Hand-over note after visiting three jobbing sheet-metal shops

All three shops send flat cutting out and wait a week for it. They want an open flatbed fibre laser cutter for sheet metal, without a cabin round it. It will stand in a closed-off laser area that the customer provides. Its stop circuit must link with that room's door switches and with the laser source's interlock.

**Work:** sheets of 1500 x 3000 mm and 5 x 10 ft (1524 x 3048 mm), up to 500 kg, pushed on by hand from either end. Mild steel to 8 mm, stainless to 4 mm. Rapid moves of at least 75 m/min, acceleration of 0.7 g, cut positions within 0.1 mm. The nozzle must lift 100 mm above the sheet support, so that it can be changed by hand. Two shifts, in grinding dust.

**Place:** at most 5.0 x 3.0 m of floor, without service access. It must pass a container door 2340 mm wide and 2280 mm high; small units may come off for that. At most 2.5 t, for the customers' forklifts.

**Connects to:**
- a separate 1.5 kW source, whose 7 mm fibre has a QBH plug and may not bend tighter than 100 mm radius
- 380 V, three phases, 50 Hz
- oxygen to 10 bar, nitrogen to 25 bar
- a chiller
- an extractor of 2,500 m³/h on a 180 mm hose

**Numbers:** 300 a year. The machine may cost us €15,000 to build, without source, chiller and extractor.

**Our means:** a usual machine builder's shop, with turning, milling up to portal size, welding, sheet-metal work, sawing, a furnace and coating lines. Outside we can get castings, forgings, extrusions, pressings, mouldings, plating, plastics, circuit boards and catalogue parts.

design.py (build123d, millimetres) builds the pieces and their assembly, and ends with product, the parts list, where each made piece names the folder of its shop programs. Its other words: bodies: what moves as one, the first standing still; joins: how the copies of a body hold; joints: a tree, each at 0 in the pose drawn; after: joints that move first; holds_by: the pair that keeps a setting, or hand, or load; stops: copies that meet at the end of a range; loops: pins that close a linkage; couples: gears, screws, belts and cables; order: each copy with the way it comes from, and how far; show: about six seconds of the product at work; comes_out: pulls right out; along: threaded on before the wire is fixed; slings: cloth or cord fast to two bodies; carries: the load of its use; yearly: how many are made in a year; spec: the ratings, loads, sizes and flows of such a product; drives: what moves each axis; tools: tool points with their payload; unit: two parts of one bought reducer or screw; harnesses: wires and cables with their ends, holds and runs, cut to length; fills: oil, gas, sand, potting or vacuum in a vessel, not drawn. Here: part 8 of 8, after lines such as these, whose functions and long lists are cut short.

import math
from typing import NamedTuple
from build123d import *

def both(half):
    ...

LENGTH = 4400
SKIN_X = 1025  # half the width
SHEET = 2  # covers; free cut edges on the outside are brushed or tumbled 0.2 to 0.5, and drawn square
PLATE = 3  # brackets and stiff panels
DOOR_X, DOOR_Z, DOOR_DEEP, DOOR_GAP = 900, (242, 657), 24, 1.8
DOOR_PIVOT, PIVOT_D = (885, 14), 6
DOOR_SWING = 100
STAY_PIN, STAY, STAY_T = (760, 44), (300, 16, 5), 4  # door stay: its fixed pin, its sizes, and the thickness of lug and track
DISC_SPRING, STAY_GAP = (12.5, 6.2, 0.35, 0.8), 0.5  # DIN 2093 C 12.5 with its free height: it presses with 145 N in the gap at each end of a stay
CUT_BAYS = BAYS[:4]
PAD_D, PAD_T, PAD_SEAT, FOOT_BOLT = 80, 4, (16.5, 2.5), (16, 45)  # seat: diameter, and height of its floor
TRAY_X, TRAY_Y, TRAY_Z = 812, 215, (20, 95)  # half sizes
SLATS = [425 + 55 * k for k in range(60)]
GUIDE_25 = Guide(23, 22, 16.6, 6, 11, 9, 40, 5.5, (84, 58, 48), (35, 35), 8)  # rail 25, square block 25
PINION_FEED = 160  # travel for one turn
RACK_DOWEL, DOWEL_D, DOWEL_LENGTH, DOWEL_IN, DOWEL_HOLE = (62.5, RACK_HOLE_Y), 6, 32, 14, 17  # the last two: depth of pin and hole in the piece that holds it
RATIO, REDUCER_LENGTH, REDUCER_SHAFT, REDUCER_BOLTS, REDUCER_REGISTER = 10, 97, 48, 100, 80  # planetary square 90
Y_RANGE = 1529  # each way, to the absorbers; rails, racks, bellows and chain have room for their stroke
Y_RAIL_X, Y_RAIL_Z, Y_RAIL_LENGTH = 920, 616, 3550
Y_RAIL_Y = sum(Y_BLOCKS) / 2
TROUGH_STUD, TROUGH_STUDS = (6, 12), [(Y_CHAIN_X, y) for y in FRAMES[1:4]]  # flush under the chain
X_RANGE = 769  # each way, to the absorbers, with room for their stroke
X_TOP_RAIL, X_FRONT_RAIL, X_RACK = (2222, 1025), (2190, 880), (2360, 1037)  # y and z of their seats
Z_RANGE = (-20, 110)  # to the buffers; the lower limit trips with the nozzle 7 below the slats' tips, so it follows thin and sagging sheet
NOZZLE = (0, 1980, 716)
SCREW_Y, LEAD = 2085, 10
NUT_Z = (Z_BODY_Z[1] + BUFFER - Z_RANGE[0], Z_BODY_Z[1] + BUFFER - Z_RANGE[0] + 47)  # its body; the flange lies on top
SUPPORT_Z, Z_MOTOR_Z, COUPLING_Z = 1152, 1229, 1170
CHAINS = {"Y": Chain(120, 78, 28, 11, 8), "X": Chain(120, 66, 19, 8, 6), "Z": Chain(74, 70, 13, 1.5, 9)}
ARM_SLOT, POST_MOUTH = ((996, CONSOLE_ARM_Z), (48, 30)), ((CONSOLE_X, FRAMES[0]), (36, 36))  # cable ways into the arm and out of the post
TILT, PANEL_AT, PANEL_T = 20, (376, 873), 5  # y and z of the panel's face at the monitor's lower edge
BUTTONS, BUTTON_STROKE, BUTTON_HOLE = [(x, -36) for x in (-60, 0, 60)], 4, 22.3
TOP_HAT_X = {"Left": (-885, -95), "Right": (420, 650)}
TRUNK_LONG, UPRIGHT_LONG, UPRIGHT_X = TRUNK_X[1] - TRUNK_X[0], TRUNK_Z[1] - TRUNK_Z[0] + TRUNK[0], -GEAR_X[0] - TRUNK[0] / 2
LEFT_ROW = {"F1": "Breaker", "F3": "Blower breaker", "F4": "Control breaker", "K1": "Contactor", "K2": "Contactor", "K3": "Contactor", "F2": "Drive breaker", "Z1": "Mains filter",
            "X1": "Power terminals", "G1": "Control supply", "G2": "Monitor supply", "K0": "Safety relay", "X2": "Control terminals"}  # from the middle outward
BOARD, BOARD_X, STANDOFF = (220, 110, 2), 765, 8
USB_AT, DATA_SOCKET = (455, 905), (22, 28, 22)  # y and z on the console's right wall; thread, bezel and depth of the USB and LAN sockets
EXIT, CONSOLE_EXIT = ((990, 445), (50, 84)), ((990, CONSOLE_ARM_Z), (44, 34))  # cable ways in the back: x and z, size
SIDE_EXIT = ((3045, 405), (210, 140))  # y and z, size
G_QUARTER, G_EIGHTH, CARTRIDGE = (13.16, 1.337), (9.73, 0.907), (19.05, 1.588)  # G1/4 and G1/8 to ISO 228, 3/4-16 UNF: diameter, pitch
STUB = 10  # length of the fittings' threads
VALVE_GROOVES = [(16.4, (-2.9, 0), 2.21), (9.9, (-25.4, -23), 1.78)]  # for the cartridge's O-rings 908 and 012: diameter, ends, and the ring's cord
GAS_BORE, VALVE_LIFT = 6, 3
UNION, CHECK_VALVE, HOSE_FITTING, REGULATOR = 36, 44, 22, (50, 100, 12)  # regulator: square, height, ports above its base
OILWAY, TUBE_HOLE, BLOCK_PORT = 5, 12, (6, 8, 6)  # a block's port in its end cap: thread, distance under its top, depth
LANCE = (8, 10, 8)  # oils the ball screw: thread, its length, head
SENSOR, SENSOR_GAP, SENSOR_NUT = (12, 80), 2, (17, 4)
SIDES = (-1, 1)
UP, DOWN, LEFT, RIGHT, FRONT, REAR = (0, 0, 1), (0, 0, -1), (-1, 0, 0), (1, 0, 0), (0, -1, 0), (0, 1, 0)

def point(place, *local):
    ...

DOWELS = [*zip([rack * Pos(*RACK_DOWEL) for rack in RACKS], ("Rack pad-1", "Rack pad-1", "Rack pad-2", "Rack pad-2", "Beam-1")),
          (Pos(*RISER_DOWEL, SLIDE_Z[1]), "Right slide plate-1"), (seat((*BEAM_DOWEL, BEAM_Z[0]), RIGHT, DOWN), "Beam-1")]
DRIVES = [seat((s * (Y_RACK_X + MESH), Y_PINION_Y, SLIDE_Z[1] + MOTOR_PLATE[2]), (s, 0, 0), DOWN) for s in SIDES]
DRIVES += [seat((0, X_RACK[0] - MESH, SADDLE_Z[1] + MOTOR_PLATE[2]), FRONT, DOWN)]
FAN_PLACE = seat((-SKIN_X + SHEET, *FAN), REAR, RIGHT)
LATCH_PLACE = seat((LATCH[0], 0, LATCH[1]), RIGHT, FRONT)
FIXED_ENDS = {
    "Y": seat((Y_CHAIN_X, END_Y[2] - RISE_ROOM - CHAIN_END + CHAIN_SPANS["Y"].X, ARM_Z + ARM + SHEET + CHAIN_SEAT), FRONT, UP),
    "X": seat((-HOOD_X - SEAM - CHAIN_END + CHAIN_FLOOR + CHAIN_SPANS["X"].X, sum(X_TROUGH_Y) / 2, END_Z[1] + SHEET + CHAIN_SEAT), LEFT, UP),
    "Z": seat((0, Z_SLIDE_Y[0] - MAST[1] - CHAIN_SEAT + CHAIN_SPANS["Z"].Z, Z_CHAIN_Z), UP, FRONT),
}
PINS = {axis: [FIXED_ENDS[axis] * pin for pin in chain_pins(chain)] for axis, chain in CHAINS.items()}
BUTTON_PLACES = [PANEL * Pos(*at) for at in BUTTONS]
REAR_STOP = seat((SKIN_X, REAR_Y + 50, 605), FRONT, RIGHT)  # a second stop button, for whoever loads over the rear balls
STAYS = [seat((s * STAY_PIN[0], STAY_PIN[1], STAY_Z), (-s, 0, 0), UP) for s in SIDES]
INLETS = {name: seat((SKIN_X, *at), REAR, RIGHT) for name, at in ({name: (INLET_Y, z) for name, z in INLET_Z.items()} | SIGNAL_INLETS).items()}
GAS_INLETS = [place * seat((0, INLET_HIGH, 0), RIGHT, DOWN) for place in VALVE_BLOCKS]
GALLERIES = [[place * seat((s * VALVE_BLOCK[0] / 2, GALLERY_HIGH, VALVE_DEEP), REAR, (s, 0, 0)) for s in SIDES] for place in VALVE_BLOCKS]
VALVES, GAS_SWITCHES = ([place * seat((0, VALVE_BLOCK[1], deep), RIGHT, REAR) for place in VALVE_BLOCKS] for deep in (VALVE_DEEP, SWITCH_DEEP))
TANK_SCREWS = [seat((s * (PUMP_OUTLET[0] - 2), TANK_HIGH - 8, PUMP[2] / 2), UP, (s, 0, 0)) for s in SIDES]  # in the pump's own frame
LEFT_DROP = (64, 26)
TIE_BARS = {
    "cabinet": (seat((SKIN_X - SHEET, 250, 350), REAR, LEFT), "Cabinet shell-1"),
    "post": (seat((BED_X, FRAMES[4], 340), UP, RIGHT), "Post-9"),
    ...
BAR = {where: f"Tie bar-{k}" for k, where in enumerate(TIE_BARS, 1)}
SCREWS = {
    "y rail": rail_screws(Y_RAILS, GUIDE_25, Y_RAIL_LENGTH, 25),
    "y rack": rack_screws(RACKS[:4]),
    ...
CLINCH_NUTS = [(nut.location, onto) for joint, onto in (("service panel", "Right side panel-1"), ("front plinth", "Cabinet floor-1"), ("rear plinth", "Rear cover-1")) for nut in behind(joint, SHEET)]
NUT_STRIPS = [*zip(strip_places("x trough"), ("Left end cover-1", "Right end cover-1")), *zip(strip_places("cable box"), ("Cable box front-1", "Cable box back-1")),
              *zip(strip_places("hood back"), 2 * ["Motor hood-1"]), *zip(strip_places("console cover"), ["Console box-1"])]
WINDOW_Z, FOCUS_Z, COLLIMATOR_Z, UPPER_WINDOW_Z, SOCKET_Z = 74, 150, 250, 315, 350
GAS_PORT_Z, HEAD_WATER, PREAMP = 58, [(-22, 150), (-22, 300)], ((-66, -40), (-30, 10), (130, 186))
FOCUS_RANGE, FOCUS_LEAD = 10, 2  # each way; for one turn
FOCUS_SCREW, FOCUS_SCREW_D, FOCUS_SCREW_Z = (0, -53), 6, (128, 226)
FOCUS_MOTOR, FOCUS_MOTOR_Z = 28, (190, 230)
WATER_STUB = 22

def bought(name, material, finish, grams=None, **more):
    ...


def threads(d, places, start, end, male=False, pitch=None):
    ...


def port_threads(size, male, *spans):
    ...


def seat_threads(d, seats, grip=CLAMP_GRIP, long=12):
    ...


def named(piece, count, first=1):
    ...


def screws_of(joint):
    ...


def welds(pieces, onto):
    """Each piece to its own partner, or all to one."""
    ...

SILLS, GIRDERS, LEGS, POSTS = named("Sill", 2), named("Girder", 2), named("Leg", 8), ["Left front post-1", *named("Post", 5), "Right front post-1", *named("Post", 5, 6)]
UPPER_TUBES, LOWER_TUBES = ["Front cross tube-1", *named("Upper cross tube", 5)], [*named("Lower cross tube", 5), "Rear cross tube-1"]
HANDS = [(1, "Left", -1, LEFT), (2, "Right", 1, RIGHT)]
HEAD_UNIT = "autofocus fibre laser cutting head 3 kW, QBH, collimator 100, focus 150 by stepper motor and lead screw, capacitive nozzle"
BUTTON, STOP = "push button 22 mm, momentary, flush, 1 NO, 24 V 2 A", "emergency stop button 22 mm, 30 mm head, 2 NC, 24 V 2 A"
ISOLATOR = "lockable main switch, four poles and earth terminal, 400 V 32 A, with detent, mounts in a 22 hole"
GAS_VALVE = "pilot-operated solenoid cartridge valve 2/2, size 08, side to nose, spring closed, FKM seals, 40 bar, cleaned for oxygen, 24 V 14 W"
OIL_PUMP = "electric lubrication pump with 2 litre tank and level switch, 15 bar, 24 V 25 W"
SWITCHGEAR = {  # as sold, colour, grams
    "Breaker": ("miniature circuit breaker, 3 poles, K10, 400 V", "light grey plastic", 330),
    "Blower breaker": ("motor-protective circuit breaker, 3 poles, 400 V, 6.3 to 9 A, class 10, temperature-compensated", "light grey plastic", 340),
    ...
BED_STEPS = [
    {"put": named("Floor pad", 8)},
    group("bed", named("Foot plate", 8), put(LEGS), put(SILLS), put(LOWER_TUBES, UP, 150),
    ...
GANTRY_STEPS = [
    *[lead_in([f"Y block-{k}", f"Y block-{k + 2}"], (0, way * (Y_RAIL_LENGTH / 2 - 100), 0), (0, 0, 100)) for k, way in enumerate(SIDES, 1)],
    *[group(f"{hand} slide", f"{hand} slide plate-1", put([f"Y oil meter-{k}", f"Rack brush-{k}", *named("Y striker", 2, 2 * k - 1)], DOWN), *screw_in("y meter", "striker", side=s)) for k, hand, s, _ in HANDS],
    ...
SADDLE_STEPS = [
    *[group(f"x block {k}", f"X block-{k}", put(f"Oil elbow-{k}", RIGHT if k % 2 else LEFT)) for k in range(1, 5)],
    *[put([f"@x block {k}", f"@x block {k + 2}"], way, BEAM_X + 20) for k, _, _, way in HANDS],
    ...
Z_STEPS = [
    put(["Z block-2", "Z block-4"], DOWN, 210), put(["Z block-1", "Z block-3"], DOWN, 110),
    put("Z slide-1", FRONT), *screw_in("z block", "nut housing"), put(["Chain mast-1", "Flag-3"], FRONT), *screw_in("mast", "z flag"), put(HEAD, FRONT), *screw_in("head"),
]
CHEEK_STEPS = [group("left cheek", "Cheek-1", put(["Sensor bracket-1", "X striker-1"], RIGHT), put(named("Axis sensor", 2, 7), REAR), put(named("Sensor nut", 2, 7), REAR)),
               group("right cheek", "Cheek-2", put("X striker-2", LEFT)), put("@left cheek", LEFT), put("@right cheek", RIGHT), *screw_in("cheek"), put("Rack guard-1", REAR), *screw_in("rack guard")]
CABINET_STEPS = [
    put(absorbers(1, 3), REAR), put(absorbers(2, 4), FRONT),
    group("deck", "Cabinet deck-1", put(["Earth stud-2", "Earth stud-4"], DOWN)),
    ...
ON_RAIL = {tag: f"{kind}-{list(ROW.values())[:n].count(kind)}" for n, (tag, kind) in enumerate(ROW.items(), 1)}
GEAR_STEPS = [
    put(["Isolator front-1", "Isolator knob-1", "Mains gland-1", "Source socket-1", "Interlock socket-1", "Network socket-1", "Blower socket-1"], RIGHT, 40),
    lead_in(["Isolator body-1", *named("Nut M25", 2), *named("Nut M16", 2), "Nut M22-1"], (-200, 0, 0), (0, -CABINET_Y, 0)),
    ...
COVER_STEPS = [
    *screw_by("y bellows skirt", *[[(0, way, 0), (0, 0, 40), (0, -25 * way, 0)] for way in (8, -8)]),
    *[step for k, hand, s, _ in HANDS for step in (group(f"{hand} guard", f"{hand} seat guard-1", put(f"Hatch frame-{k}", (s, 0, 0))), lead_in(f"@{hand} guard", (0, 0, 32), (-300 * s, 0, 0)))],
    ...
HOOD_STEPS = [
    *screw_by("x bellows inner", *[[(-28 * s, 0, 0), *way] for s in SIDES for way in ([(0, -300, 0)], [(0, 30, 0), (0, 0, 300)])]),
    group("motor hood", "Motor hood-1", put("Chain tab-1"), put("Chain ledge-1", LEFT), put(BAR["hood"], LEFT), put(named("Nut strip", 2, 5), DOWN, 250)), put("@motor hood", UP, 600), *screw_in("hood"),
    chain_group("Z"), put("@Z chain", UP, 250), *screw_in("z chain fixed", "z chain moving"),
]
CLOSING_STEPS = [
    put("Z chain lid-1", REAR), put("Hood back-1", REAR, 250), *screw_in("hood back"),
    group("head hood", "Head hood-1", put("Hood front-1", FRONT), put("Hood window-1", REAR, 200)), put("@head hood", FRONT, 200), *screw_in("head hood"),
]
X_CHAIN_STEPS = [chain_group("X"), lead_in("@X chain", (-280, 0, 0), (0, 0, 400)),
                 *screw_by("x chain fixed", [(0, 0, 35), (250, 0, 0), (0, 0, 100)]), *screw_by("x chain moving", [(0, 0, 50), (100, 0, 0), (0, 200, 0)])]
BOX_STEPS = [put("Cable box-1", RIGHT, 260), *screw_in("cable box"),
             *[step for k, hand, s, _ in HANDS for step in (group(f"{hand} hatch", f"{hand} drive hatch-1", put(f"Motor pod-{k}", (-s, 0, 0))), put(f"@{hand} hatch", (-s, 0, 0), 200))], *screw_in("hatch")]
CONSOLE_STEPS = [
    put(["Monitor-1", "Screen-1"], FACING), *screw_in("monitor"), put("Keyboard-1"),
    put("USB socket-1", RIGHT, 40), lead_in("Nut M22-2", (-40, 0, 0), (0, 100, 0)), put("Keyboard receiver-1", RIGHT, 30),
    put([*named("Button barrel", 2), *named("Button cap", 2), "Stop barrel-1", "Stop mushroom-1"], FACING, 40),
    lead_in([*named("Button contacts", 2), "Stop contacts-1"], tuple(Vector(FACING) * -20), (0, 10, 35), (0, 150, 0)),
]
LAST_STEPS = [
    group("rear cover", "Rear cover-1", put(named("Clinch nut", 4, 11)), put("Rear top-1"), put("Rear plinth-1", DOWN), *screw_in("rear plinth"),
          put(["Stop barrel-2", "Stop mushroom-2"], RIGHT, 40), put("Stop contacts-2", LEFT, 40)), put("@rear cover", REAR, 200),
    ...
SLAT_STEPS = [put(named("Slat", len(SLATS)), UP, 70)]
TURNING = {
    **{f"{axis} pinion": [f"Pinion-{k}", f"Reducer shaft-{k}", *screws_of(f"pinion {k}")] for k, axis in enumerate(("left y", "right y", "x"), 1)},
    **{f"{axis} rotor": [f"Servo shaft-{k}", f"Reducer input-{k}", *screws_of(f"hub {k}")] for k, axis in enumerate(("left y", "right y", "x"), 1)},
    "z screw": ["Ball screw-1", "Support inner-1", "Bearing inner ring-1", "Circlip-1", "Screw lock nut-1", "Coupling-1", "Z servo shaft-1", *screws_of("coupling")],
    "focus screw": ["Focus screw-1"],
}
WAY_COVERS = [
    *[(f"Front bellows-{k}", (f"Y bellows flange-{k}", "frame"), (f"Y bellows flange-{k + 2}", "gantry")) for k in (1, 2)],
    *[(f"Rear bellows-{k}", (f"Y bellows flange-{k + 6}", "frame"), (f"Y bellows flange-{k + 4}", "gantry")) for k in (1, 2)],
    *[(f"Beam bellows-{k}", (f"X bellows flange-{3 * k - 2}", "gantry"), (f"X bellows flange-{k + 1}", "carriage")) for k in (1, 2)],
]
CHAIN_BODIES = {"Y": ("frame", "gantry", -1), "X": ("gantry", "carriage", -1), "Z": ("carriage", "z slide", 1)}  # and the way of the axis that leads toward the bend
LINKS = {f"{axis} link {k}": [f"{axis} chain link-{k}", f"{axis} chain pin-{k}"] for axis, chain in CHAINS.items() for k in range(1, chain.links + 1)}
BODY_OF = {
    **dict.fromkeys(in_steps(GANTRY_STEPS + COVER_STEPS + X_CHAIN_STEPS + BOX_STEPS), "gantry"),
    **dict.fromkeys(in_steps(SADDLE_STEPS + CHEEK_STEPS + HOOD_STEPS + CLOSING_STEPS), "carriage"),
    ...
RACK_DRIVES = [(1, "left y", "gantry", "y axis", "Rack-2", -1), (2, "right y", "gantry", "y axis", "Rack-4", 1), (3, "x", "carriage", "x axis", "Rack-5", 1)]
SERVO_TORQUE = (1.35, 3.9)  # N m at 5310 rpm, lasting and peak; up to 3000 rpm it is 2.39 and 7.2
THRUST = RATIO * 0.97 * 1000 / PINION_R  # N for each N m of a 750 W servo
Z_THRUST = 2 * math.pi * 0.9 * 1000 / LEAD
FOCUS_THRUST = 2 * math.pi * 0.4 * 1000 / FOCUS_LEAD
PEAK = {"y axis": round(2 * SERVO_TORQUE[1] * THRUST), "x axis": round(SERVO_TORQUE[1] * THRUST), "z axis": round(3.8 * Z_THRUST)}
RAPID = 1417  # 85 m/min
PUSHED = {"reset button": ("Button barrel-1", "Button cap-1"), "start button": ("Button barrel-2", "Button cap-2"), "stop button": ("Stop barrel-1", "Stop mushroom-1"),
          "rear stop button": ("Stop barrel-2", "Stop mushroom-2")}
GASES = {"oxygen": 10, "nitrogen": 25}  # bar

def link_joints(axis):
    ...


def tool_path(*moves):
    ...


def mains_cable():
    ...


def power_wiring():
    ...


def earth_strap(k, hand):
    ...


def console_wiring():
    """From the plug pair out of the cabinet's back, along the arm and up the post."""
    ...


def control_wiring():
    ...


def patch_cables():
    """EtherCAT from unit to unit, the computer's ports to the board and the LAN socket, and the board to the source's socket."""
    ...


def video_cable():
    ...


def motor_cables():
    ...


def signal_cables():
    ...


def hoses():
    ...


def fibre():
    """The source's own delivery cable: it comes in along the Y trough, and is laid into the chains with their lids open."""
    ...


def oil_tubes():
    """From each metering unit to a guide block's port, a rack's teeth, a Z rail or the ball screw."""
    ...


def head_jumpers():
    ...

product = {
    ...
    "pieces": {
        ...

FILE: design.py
        **{f"{kind} contacts": bought(unit, "pa66", "grey plastic", 25, threads=threads(22, [(0, 0)], -PANEL_T, -21, pitch=1.5)) for kind, unit in (("Button", BUTTON), ("Stop", STOP))},
        "Button cap": bought(BUTTON, "pc", "black plastic", 3),
        "Stop mushroom": bought(STOP, "pa6", "#8c1a14 plastic", 9),
        "Stay screw": bought("low-head shoulder screw 6 x 4.5, M5, class 12.9", "alloy steel", "blackened steel", 3, threads=threads(5, [(0, 0)], -STAY_T - STAY_GAP, -STAY_T - STAY_GAP - STAY[2], True)),
        "Stay spring washer": bought("disc spring washer DIN 2093, {} x {} x {}, {} high when free".format(*DISC_SPRING), "spring steel", "blackened steel", flexible=True),
        **{f"{hand} DIN rail": bought(f"slotted DIN rail TH 35 x 7.5, {end - start} long", "steel", "zinc steel") for hand, (start, end) in TOP_HAT_X.items()},
        **{f"{kind} duct": bought(f"slotted wiring duct 40 x 60, {long:g} long", "PVC", "grey plastic") for kind, long in (("Wiring", TRUNK_LONG), ("Upright", UPRIGHT_LONG))},
        **{f"{kind} duct lid": bought(f"snap-on lid for wiring duct 40, {long:g} long", "PVC", "grey plastic") for kind, long in (("Wiring", TRUNK_LONG), ("Upright", UPRIGHT_LONG))},
        **{kind: bought(unit, "pa66 and copper", finish, grams) for kind, (unit, finish, grams) in SWITCHGEAR.items()},
        "Servo drive": bought("AC servo drive 230 V 0.75 kW, EtherCAT, two STO inputs, quick-stop input, braking resistor inside", "aluminium", "dark grey paint", 1600),
        "Z servo drive": bought("AC servo drive 230 V 0.4 kW, EtherCAT, two STO inputs, quick-stop input, braking resistor inside", "aluminium", "dark grey paint", 1000),
        "Standoff": bought("hexagon standoff M3 x 8, male and female", "brass", "brass", 2, threads=threads(3, [(0, 0)], 0, -6, True) + threads(3, [(0, 0)], STANDOFF, STANDOFF - 6)),
        "Transformer": bought("three-phase transformer 380 V to 220 V, 3 kVA, star point on its earth terminal", "electrical steel and copper", "#5a4632 paint", 24000),
        "Isolator front": bought(ISOLATOR, "pa66", "yellow plastic", 30, threads=threads(22, [(0, 0)], -1, -16, True, 1.5)),
        "Isolator knob": bought(ISOLATOR, "pa66", "red plastic", 25),
        "Isolator body": bought(ISOLATOR, "pa66", "dark grey plastic", 190, threads=threads(22, [(0, 0)], -SHEET, -17, pitch=1.5)),
        "Mains gland": bought("cable gland M25 x 1.5 with strain relief, for 9 to 17", "pa6", "black plastic", 18, threads=threads(25, [(0, 0)], 0, -10, True, 1.5)),
        "Source socket": bought("panel socket M12, 8 poles, M16 x 1.5 mount", "brass", "nickel", 20, threads=threads(16, [(0, 0)], 0, -12, True, 1.5)),
        "Interlock socket": bought("panel socket M12, 4 poles, M16 x 1.5 mount", "brass", "nickel", 20, threads=threads(16, [(0, 0)], 0, -12, True, 1.5)),
        **{f"{job} socket": bought(f"{kind}, M22 x 1.5 mount", "pa66", "black plastic", 25, threads=threads(DATA_SOCKET[0], [(0, 0)], 0, -DATA_SOCKET[2], True, 1.5))
           for job, kind in (("Network", "panel coupler RJ45"), ("USB", "panel socket USB-A, hub of two ports, with lead"))},
        "Nut M22": bought("lock nut M22 x 1.5", "brass", "nickel", threads=threads(DATA_SOCKET[0], [(0, 0)], 0, 5, pitch=1.5)),
        "Keyboard receiver": bought("USB-A plug-in receiver of the wireless keyboard", "ABS", "black plastic", 2),
        "Blower socket": bought("panel power socket M23, 4 poles, 630 V 28 A, M25 x 1.5 mount", "brass", "nickel", 65, threads=threads(25, [(0, 0)], 0, -12, True, 1.5)),
        "Nut M25": bought("lock nut M25 x 1.5", "brass", "nickel", 11, threads=threads(25, [(0, 0)], 0, 5, pitch=1.5)),
        "Nut M16": bought("lock nut M16 x 1.5", "brass", "nickel", 4, threads=threads(16, [(0, 0)], 0, 4, pitch=1.5)),
        "Earth stud": bought("flanged earth weld stud M6 x 12", "steel", "copper", 8, threads=threads(6, [(0, 0)], 4, 16, True)),
        **{f"{where} grommet": bought("rubber edge grommet for a {} x {} opening".format(*size), "rubber EPDM", "black rubber")
           for where, size in (("Cabinet", EXIT[1]), ("Console", CONSOLE_EXIT[1]), ("Arm", ARM_SLOT[1]), ("Post", POST_MOUTH[1]), ("Side", SIDE_EXIT[1]), ("Trough", LEFT_DROP))},
        **{f"{job} sensor": bought(f"inductive {kind}, M12 x 80, range 4, with lead, 24 V", "brass", "nickel", 35, threads=threads(SENSOR[0], [(0, 0)], 1, SENSOR[1] - 4, True, 1))
           for job, kind in (("Door", "safety switch for series wiring, two inputs and two outputs"), ("Axis", "proximity sensor, PNP"))},
        "Sensor nut": bought("thin nut M12 x 1", "brass", "nickel", 4, threads=threads(SENSOR[0], [(0, 0)], 0, SENSOR_NUT[1], pitch=1)),
        "Screw lock nut": bought("bearing lock nut M12 x 1", "steel C45", "blackened steel", 6, threads=threads(12, [(0, 0)], 0, 5, pitch=1)),
        "Nozzle amplifier": bought(HEAD_UNIT, "aluminium", "black paint", 90),
        "Gas valve": bought(GAS_VALVE, "brass", "black paint", 330, threads=port_threads(CARTRIDGE, True, (VALVE_GROOVES[0][1][0], -STUB))),
        "Valve seals": bought(GAS_VALVE, "rubber FKM", "black rubber", flexible=True),
        "Valve plunger": bought(GAS_VALVE, "stainless steel 430", "stainless steel", 28),
        "Pressure switch": bought("pressure switch 2 to 30 bar, G1/8, cleaned for oxygen, 24 V, with lead", "brass", "brass", 80, threads=port_threads(G_EIGHTH, True, (0, -STUB))),
        "Gas union": bought("three-piece cone union G1/4, both ends male with seals, 40 bar, cleaned for oxygen", "brass", "brass", threads=port_threads(G_QUARTER, True, (0, -STUB), (UNION, UNION + STUB))),
        "Check valve": bought("in-line check valve G1/4, female to male, 40 bar, cleaned for oxygen", "brass", "brass",
                              threads=port_threads(G_QUARTER, True, (0, -STUB)) + port_threads(G_QUARTER, False, (CHECK_VALVE, CHECK_VALVE - STUB - 2))),
        "Hose fitting": bought("straight hose fitting G1/4 to 8, 40 bar", "brass", "nickel", threads=port_threads(G_QUARTER, True, (0, -STUB))),
        "Inlet check valve": bought("check valve G1/4 with hose fitting 8, 40 bar", "brass", "nickel", threads=port_threads(G_QUARTER, True, (0, -STUB))),
        "Port plug": bought("screw plug G1/4 with seal", "brass", "brass", threads=port_threads(G_QUARTER, True, (0, -STUB))),
        "Regulator": bought("proportional pressure regulator G1/4, 0 to 9 bar for 0 to 10 V, cleaned for oxygen, 24 V 3 W", "aluminium", "light grey paint", 350,
                            threads=port_threads(G_QUARTER, False, (0, STUB + 2), (REGULATOR[0], REGULATOR[0] - STUB - 2))),
        "Water union": bought("bulkhead union G1/4 to push-in 6", "stainless steel 316", "stainless steel", 60, threads=port_threads(G_QUARTER, True, (0, -WATER_STUB))),
        "Flow switch": bought("water flow switch 1 l/min, bulkhead G1/4 to push-in 6, reed contact 24 V", "stainless steel 316", "stainless steel", 150, threads=port_threads(G_QUARTER, True, (0, -WATER_STUB))),
        "Bulkhead nut": bought("lock nut G1/4", "stainless steel 316", "stainless steel", threads=port_threads(G_QUARTER, False, (0, 5))),
        "Oil pump": bought(OIL_PUMP, "aluminium and steel", "dark grey paint", 2150, threads=seat_threads(4, TANK_SCREWS, PLATE, 10)),
        "Oil tank": bought(OIL_PUMP, "pc", "clear", 350),
        **{f"{axis} oil meter": bought(f"oil distributor with {outlets} piston metering units for 4 tube", "aluminium", "aluminium", 40 + 18 * outlets) for axis, outlets in (("Y", 3), ("X", 8))},
        "Rack brush": bought("elbow oiling brush for 4 tube, swivel stud M5", "brass", "brass", threads=threads(5, [(0, 0)], 0, -6, True)),
        "Screw brush": bought("straight oiling brush for 4 tube, M8 x 1, 67 long", "brass", "brass", threads=threads(LANCE[0], [(0, 0)], 0, -LANCE[1], True, 1)),
        "Oil elbow": bought("swivel elbow for 4 tube, M6 x 0.75 with seal", "brass", "brass", threads=threads(BLOCK_PORT[0], [(0, 0)], 0, 1 - BLOCK_PORT[2], True, 0.75)),
        "Nut M6": bought("serrated flange lock nut M6, DIN 6923", "steel", "zinc steel", threads=threads(6, [(0, 0)], 0, 6)),
        "Clinch nut": {"bought": "CLINCH M5"},
        "Clinch stud": {"bought": "STUD M{}x{}".format(*TROUGH_STUD)},
        "Dowel": bought(f"hardened dowel pin with pulling thread ISO 8735 {DOWEL_D} x {DOWEL_LENGTH}", "bearing steel", "ground steel"),
        "Circlip": bought("external circlip DIN 471 10 x 1", "spring steel", "blackened steel", flexible=True),
        "Levelling bolt": {"bought": "ISO4017 M{}x{}".format(*FOOT_BOLT)},
        "Lock nut": {"bought": f"ISO4035 M{FOOT_BOLT[0]}"},
        "Nut M4": {"bought": "ISO10511 M4"},
        **{s.name: {"bought": f"ISO4762 M{s.d}x{s.length}"} for s in SCREWS.values() if s.head == "Cap"},
        **{s.name: bought(f"socket head screw with ribbed flange M{s.d} x {s.length}, class 10.9", "alloy steel", "blackened steel", threads=threads(s.d, [(0, 0)], 0, -s.length, True))
           for s in SCREWS.values() if s.head == "Flange"},
        **{s.name: {"bought": f"ISO7380 M{s.d}x{s.length}", "finish": "zinc steel"} for s in SCREWS.values() if s.head == "Button"},
    },
    "bodies": {
        "frame": SILLS,
        **{body: [name for name in BODY_OF if BODY_OF[name] == body] for body in ("gantry", "carriage", "z slide", "lens carrier", *TURNING, *LINKS)},
        "left door": ["Left door-1", "Stay track-1", "Filter pocket-1", "Filter mat-1", "Earth stud-3", "Nut M6-3"],
        "right door": ["Right door-1", "Stay track-2", "Filter pocket-2", "Filter mat-2", "Earth stud-5", "Nut M6-5", "Latch body-1"],
        **{f"{hand.lower()} stay": [f"Door stay-{k}", *named("Stay screw", 2, 2 * k - 1), *named("Stay spring washer", 2, 2 * k - 1)] for k, hand, _, _ in HANDS},
        "main switch": ["Isolator knob-1"],
        **{name: [cap] for name, (_, cap) in PUSHED.items()},
        **{f"{gas} valve": [f"Valve plunger-{k}"] for k, gas in enumerate(GASES, 1)},
        "latch": ["Latch handle-1", "Latch cam-1", *screws_of("latch cam")],
        "fan": ["Fan rotor-1"],
        **{f"tray {k}": [f"Scrap tray-{k}", f"Tray handle-{k}"] for k in range(1, 5)},
    },
    "joins": [
        # MAG fillet welds on the bed; stitch welds on sheet
        *welds(LEGS, named("Foot plate", 8)), *welds(LEGS, SILLS), *welds(POSTS, SILLS), *welds(POSTS, GIRDERS),
        *[join for k in range(2) for join in welds(LOWER_TUBES, SILLS[k]) + welds(UPPER_TUBES, GIRDERS[k]) + welds(named("Tray runner", 8), SILLS[k])],
        *[join for piece, count in (("Girder cap", 2), ("Rail pad", 2), ("Rack pad", 2), ("Y stop", 4), ("Hopper side", 2)) for join in welds(named(piece, count), GIRDERS)],
        *welds(named("Panel rail", 2), GIRDERS), *welds(POSTS, named("Plinth rail", 2)), *welds([*named("Front slag plate", 2), *named("Slag roof", 6), *named("Rear slag plate", 2)], UPPER_TUBES[:5]),
        *welds(["Duct cap-1", *named("Duct roof", 4), *named("Hopper plate", 8)], "Fume duct-1"), *welds("Access frame-1", "Right side panel-1"),
        *welds(named("Inner bellows track", 2), named("Table side", 2)), *welds(named("Inner bellows track", 2), GIRDERS), *welds(named("Outer bellows track", 2), ["Left side panel-1", "Right side panel-1"]),
        *welds(named("Trough arm", 3), POSTS[7:10]), *welds(named("Tray runner", 8), "Tray stop-1"),
        *welds(named("Hopper plate", 8), [UPPER_TUBES[(k + 1) // 2] for k in range(8)]),
        *welds("Duct saddle-1", LOWER_TUBES[-1]), *welds("Duct saddle-1", "Fume duct-1"),
        *[join for tube in UPPER_TUBES for join in welds(named("Comb", 3) + named("Table side", 2), tube)],
        *welds([UPPER_TUBES[0], *named("Deck arm", 5), *named("Comb", 3), *named("Table side", 2)], "Table front-1"), *welds("Table rear-1", UPPER_TUBES[-1]), *welds(named("Comb", 3), "Lid bar-1"),
        *welds(named("Tray handle", 4), named("Scrap tray", 4)), *welds("Rear top-1", "Rear cover-1"),
        *welds(["Cabinet floor-1", "Cabinet deck-1", "Cabinet back-1", *named("Door bar", 2)], "Cabinet shell-1"),
        *welds(["Cabinet floor-1", "Cabinet deck-1"], "Cabinet back-1"), *welds(named("Door bar", 2), "Mullion-1"),
        *welds(named("Hatch frame", 2), ["Left seat guard-1", "Right seat guard-1"]), *welds(named("Motor pod", 2), ["Left drive hatch-1", "Right drive hatch-1"]),
        *welds(["Cable box back-1", "Cable box front-1"], "Right end cover-1"),
        *welds("Tow arm-1", "Skirt-2"), *welds(["Chain ledge-1", "Chain tab-1"], "Motor hood-1"), *welds("Hood front-1", "Head hood-1"),
        *welds(["Console flange-1", "Console collar-1", "Console post-1"], "Console arm-1"), *welds(["Console post-1", "Console panel-1"], "Console box-1"),
        *welds(["Console panel-1", "Tray divider-1"], "Keyboard tray-1"),
        *welds(named("Lifting boss", 2), GIRDERS), *welds(["Cable tray-1", *named("Y flag", 2)], GIRDERS[1]), *welds(["Pump plate-1", *named("Rear lifting boss", 2)], UPPER_TUBES[-1]),
        *[[BAR[where], onto, "weld"] for where, (_, onto) in TIE_BARS.items()], *welds("Cable ladder-1", "Cabinet floor-1"), *welds("Sensor bracket-1", "Cheek-1"), *welds(named("X striker", 2), named("Cheek", 2)),
        *welds(named("Nut strip", len(NUT_STRIPS)), [onto for _, onto in NUT_STRIPS]), *welds(named("Chain pad", 2), ["Y trough-1", "X trough-1"]),
        *[join for onto in ("Cabinet floor-1", "Cabinet back-1", "Mullion-1") for join in welds("Transformer base-1", onto)], *welds("Earth stud-1", "Transformer base-1"),
        *welds(named("Stay lug", 2), "Door bar-1"), *welds(["Earth stud-2", "Earth stud-4"], "Cabinet deck-1"), *welds("Earth stud-6", UPPER_TUBES[0]),
        *[join for pair in (named("Stay track", 2), named("Filter pocket", 2), ["Earth stud-3", "Earth stud-5"]) for join in welds(pair, ["Left door-1", "Right door-1"])],
        *[[unit, "Left DIN rail-1" if tag in LEFT_ROW else "Right DIN rail-1", "snap"] for tag, unit in ON_RAIL.items()],
        *[[duct.replace("-", " lid-"), duct, "snap"] for duct in (*named("Wiring duct", 4), "Upright duct-1")],
        ["Fascia-1", "Left end cover-1", "glue"], ["Fascia-2", "Right end cover-1", "glue"], ["Hood window-1", "Hood front-1", "glue"],  # acrylic foam tape
        *[[loose, comb, "rests"] for loose in (*named("Slat", len(SLATS)), "Lid-1") for comb in named("Comb", 3)],
        ["Keyboard-1", "Keyboard tray-1", "rests"], ["Keyboard receiver-1", "USB socket-1", "press"],
        *[[f"Levelling bolt-{k}", f"Floor pad-{k}", "rests"] for k in range(1, 9)],
        ["Latch body-1", "Right door-1", "snap"], ["Z chain lid-1", "Z chain fixed end-1", "snap"],
        *[[cover, flange, "glue"] for cover, *ends in WAY_COVERS for flange, _ in ends],
        *[[f"Reducer input-{k}", f"Servo shaft-{k}", "clamp"] for k in (1, 2, 3)],
        ["Coupling-1", "Ball screw-1", "clamp"], ["Coupling-1", "Z servo shaft-1", "clamp"],
        ["Bearing inner ring-1", "Ball screw-1", "press"], ["Circlip-1", "Ball screw-1", "snap"],
        *[[f"Clinch nut-{k}", onto, "press"] for k, (_, onto) in enumerate(CLINCH_NUTS, 1)], *[[stud, "Y trough-1", "press"] for stud in named("Clinch stud", 3)],
        *[[f"Dowel-{k}", piece, "press"] for k, (_, piece) in enumerate(DOWELS, 1)],
        *[[f"Filter mat-{k}", f"Filter pocket-{k}", "rests"] for k in (1, 2)],
    ],
    "joints": [
        {"name": "y axis", "type": "slide", "on": "frame", "moves": "gantry", "at": [Y_RAIL_X, Y_RAIL_Y, Y_RAIL_Z + GUIDE_25.high], "axis": REAR, "range": both(Y_RANGE)},
        {"name": "x axis", "type": "slide", "on": "gantry", "moves": "carriage", "at": [0, X_TOP_RAIL[0], X_TOP_RAIL[1] + GUIDE_25.high], "axis": RIGHT, "range": both(X_RANGE)},
        {"name": "z axis", "type": "slide", "on": "carriage", "moves": "z slide", "at": [0, SCREW_Y, NUT_Z[1]], "axis": UP, "range": Z_RANGE},
        *[{"name": f"{axis} {part}", "type": "hinge", "on": carrier, "moves": f"{axis} {part}", "at": point(DRIVES[k - 1], 0, 0, 0), "axis": UP} for k, axis, carrier, *_ in RACK_DRIVES for part in ("pinion", "rotor")],
        {"name": "z screw", "type": "hinge", "on": "carriage", "moves": "z screw", "at": [0, SCREW_Y, SUPPORT_Z], "axis": UP},
        {"name": "focus", "type": "slide", "on": "z slide", "moves": "lens carrier", "at": point(Pos(*NOZZLE), 0, 0, FOCUS_Z), "axis": UP, "range": both(FOCUS_RANGE)},
        {"name": "focus screw", "type": "hinge", "on": "z slide", "moves": "focus screw", "at": point(Pos(*NOZZLE), *FOCUS_SCREW, FOCUS_MOTOR_Z[0]), "axis": UP},
        {"name": "fan", "type": "hinge", "on": "frame", "moves": "fan", "at": point(FAN_PLACE, 0, 0, 20), "axis": RIGHT},
        {"name": "right door", "type": "hinge", "on": "frame", "moves": "right door", "at": [*DOOR_PIVOT, DOOR_Z[0]], "axis": UP, "range": [0, DOOR_SWING], "after": {"latch": 90},
         "holds_by": ["Stay spring washer-4", "Stay track-2"]},
        {"name": "left door", "type": "hinge", "on": "frame", "moves": "left door", "at": [-DOOR_PIVOT[0], DOOR_PIVOT[1], DOOR_Z[0]], "axis": DOWN, "range": [0, DOOR_SWING], "after": {"latch": 90, "right door": 45},
         "holds_by": ["Stay spring washer-2", "Stay track-1"]},
        {"name": "latch", "type": "hinge", "on": "right door", "moves": "latch", "at": point(LATCH_PLACE, 0, 0, 0), "axis": FRONT, "range": [0, 90], "holds_by": ["Latch body-1", "Latch handle-1"]},
        *[{"name": f"tray {k}", "type": "slide", "on": "frame", "moves": f"tray {k}", "at": [0, y, TRAY_Z[1]], "axis": LEFT, "range": [0, TRAY_X + SKIN_X], "comes_out": True} for k, y in enumerate(CUT_BAYS, 1)],
        *[{"name": f"{hand.lower()} stay", "type": "hinge", "on": "frame", "moves": f"{hand.lower()} stay", "at": point(STAYS[k - 1], 0, 0, STAY_T / 2), "axis": UP,
           "holds_by": [f"Stay spring washer-{2 * k - 1}", f"Stay lug-{k}"]} for k, hand, _, _ in HANDS],

        {"name": "main switch", "type": "hinge", "on": "frame", "moves": "main switch", "at": point(INLETS["switch"], 0, 0, 0), "axis": RIGHT, "range": [0, 90], "holds_by": ["Isolator front-1", "Isolator knob-1"]},
        *[{"name": f"{gas} valve", "type": "slide", "on": "frame", "moves": f"{gas} valve", "at": point(place, 0, 0, 0), "axis": UP, "range": [0, VALVE_LIFT]} for gas, place in zip(GASES, VALVES)],
        # The return springs, and the stop's latch, are inside the bought buttons
        *[{"name": name, "type": "slide", "on": "frame", "moves": name, "at": point(place, 0, 0, 0), "axis": tuple(-Plane(place).z_dir), "range": [0, BUTTON_STROKE], "holds_by": unit}
          for (name, unit), place in zip(PUSHED.items(), [*BUTTON_PLACES, REAR_STOP])],
        *[joint for axis in CHAINS for joint in link_joints(axis)],
    ],
    "loops": [{"between": [f"{hand.lower()} door", f"{hand.lower()} stay"], "type": "slot", "along": RIGHT, "at": point(STAYS[k - 1], STAY[0], 0, STAY_T / 2), "axis": UP} for k, hand, _, _ in HANDS]
    + [{"between": [f"{axis} link {chain.links}", CHAIN_BODIES[axis][1]], "at": point(PINS[axis][-1], 0, 0, 0), "axis": tuple(Plane(FIXED_ENDS[axis]).y_dir)} for axis, chain in CHAINS.items()],
    "stops": [
        *[{"joint": "y axis", "at": s * Y_RANGE, "between": ["Skirt-1", f"Absorber rod-{k}"]} for k, s in enumerate(SIDES, 1)],
        *[{"joint": "x axis", "at": s * X_RANGE, "between": [f"Cheek-{k}", f"Absorber rod-{k + 4}"]} for k, s in enumerate(SIDES, 1)],
        *[{"joint": "z axis", "at": at, "between": ["Nut housing-1", f"Z buffer-{k}"]} for k, at in enumerate(Z_RANGE, 1)],
        *[{"joint": "focus", "at": at, "between": ["Lens carrier-1", "Head body-1"]} for at in both(FOCUS_RANGE)],
        *[{"joint": f"tray {k}", "at": 0, "between": [f"Scrap tray-{k}", "Tray stop-1"]} for k in range(1, 5)],
        *[{"joint": name, "at": BUTTON_STROKE, "between": unit} for name, unit in PUSHED.items()],
        *[{"joint": f"{hand.lower()} door", "at": DOOR_SWING, "between": [f"Stay track-{k}", f"Stay screw-{2 * k}"]} for k, hand, _, _ in HANDS],
        *[{"joint": f"{gas} valve", "at": at, "between": [f"Valve plunger-{k}", f"Gas valve-{k}"]} for k, gas in enumerate(GASES, 1) for at in (0, VALVE_LIFT)],
    ],
    "couples": [
        *[{"follows": f"{axis} pinion", "drive": slide, "ratio": s * 360 / PINION_FEED, "between": [f"Pinion-{k}", rack], "unit": True} for k, axis, _, slide, rack, s in RACK_DRIVES],
        *[{"follows": f"{axis} rotor", "drive": f"{axis} pinion", "ratio": RATIO, "between": [f"Reducer input-{k}", f"Reducer shaft-{k}"], "unit": True} for k, axis, *_ in RACK_DRIVES],
        {"follows": "z screw", "drive": "z axis", "ratio": -360 / LEAD, "between": ["Ball screw-1", "Ball nut-1"], "unit": True},
        {"follows": "focus screw", "drive": "focus", "ratio": -360 / FOCUS_LEAD, "between": ["Focus screw-1", "Lens carrier-1"], "unit": True},
    ],
    "drives": [
        # Both Y servos drive this axis; one is named, and the rating is their sum
        {"joint": "y axis", "by": ["Servo case-2", "Servo shaft-2"], "rated": round(2 * SERVO_TORQUE[0] * THRUST), "peak": PEAK["y axis"], "speed": RAPID, "brake": False},
        {"joint": "x axis", "by": ["Servo case-3", "Servo shaft-3"], "rated": round(SERVO_TORQUE[0] * THRUST), "peak": PEAK["x axis"], "speed": RAPID, "brake": False},
        {"joint": "z axis", "by": ["Z servo case-1", "Z servo shaft-1"], "rated": round(1.27 * Z_THRUST), "peak": PEAK["z axis"], "speed": 50 * LEAD, "brake": True},
        {"joint": "focus", "by": ["Focus motor-1", "Focus screw-1"], "rated": round(0.04 * FOCUS_THRUST), "peak": round(0.07 * FOCUS_THRUST), "speed": 20 * FOCUS_LEAD, "brake": False},
        {"joint": "fan", "by": ["Fan frame-1", "Fan rotor-1"], "rated": 0.015, "peak": 0.02, "speed": 16200, "brake": False},
        *[{"joint": f"{gas} valve", "by": [f"Gas valve-{k}", f"Valve plunger-{k}"], "rated": 25, "peak": 40, "speed": 100, "brake": False} for k, gas in enumerate(GASES, 1)],
    ],
    "tools": [{"on": "Nozzle-1", "at": NOZZLE, "payload_kg": 0}],  # the beam puts no force on the head
    "carries": [{"on": named("Slat", len(SLATS)), "newtons": 6000}],  # a full sheet 16 thick
    "fills": [{"in": "Oil tank-1", "of": "mineral oil", "litres": 2}],
    "slings": [[cover, fixed, moving] for cover, (_, fixed), (_, moving) in WAY_COVERS],
    "harnesses": [mains_cable(), power_wiring(), *[earth_strap(k, hand) for k, hand, _, _ in HANDS], control_wiring(), console_wiring(),
                  *patch_cables(), video_cable(), motor_cables(), signal_cables(), hoses(), fibre(), *oil_tubes(), *head_jumpers()],
    "order": BED_STEPS + GANTRY_STEPS + SADDLE_STEPS + Z_STEPS[:2] + SLAT_STEPS + Z_STEPS[2:] + CHEEK_STEPS + CABINET_STEPS + GEAR_STEPS + CONSOLE_STEPS
    + COVER_STEPS + HOOD_STEPS + X_CHAIN_STEPS + BOX_STEPS + CLOSING_STEPS + LAST_STEPS,
    "show": [{"move": {"focus": -3}, "seconds": 0.1}]
    + tool_path((0, 0, 100, 300), (-264, -936, 100, RAPID), (-264, -936, -5, 300), (660, -936, -5, 1100), (660, 468, -5, 1100), (396, 780, -5, 1100),
                (-264, 780, -5, 1100), (-264, -936, -5, 1100), (-264, -936, 100, 300), (0, 0, 100, RAPID), (0, 0, 0, 300)),
    "spec": {
        "grams": 2060000,
        "size": [LENGTH, None, 1805],
        "volts": 380,
        "watts": 4000,
        # Thrust for 0.8 g on Y and X and for a lift at 1 g on Z, with friction and the rotors' inertia, against the servos' peak
        "work": [{"drive": axis, "by": "motor", "out": axis, "travel": travel, "newtons": newtons, "rated": PEAK[axis]}
                 for axis, travel, newtons in (("y axis", 3050, 2500), ("x axis", 1530, 820), ("z axis", Z_RANGE[1] - Z_RANGE[0], 550))],
        "loads": [{"in": f"Valve block-{k}", "bar": bar} for k, bar in enumerate(GASES.values(), 1)]
        + [{"on": f"Ball housing-{k}", "newtons": 1640, "way": DOWN} for k in (2, 12)],  # a third of a stiff plate of 500 kg, on the front and the rear row
        "flows": [{"of": gas, "bar": bar, "in": point(inlet, 0, 0, long - 1), "out": point(GALLERIES[1][1], 0, 0, HOSE_FITTING - 1),
                   "open": {f"{gas} valve": VALVE_LIFT}, "shut": {f"{gas} valve": 0}, "bore": 3} for (gas, bar), inlet, long in zip(GASES.items(), GAS_INLETS, (HOSE_FITTING, CHECK_VALVE))]
        + [{"of": "nitrogen", "bar": GASES["nitrogen"], "in": point(Pos(*NOZZLE), 37, 0, GAS_PORT_Z), "out": point(Pos(*NOZZLE), 0, 0, 0.5), "bore": 1.4},
           {"of": "water", "bar": 4, "in": point(Pos(*NOZZLE), 39, *HEAD_WATER[0]), "out": point(Pos(*NOZZLE), 39, *HEAD_WATER[1]), "bore": 3.5}],
        "mates": [["Rail pad-2", "rail bed 25"], ["Y rail-2", "rail 25"], ["Y block-3", "square block 25 top"], ["Z rail-1", "rail 20"], ["Motor plate-3", "planetary square 90 mount"],
                  ["Reducer case-3", "servo 80 input"], ["Nut housing-1", "nut housing 16"], ["Z motor bracket-1", "FK 12 mount"], ["Console panel-1", "22 hole"], ["Valve block-1", "cavity 08"]],
    },
}
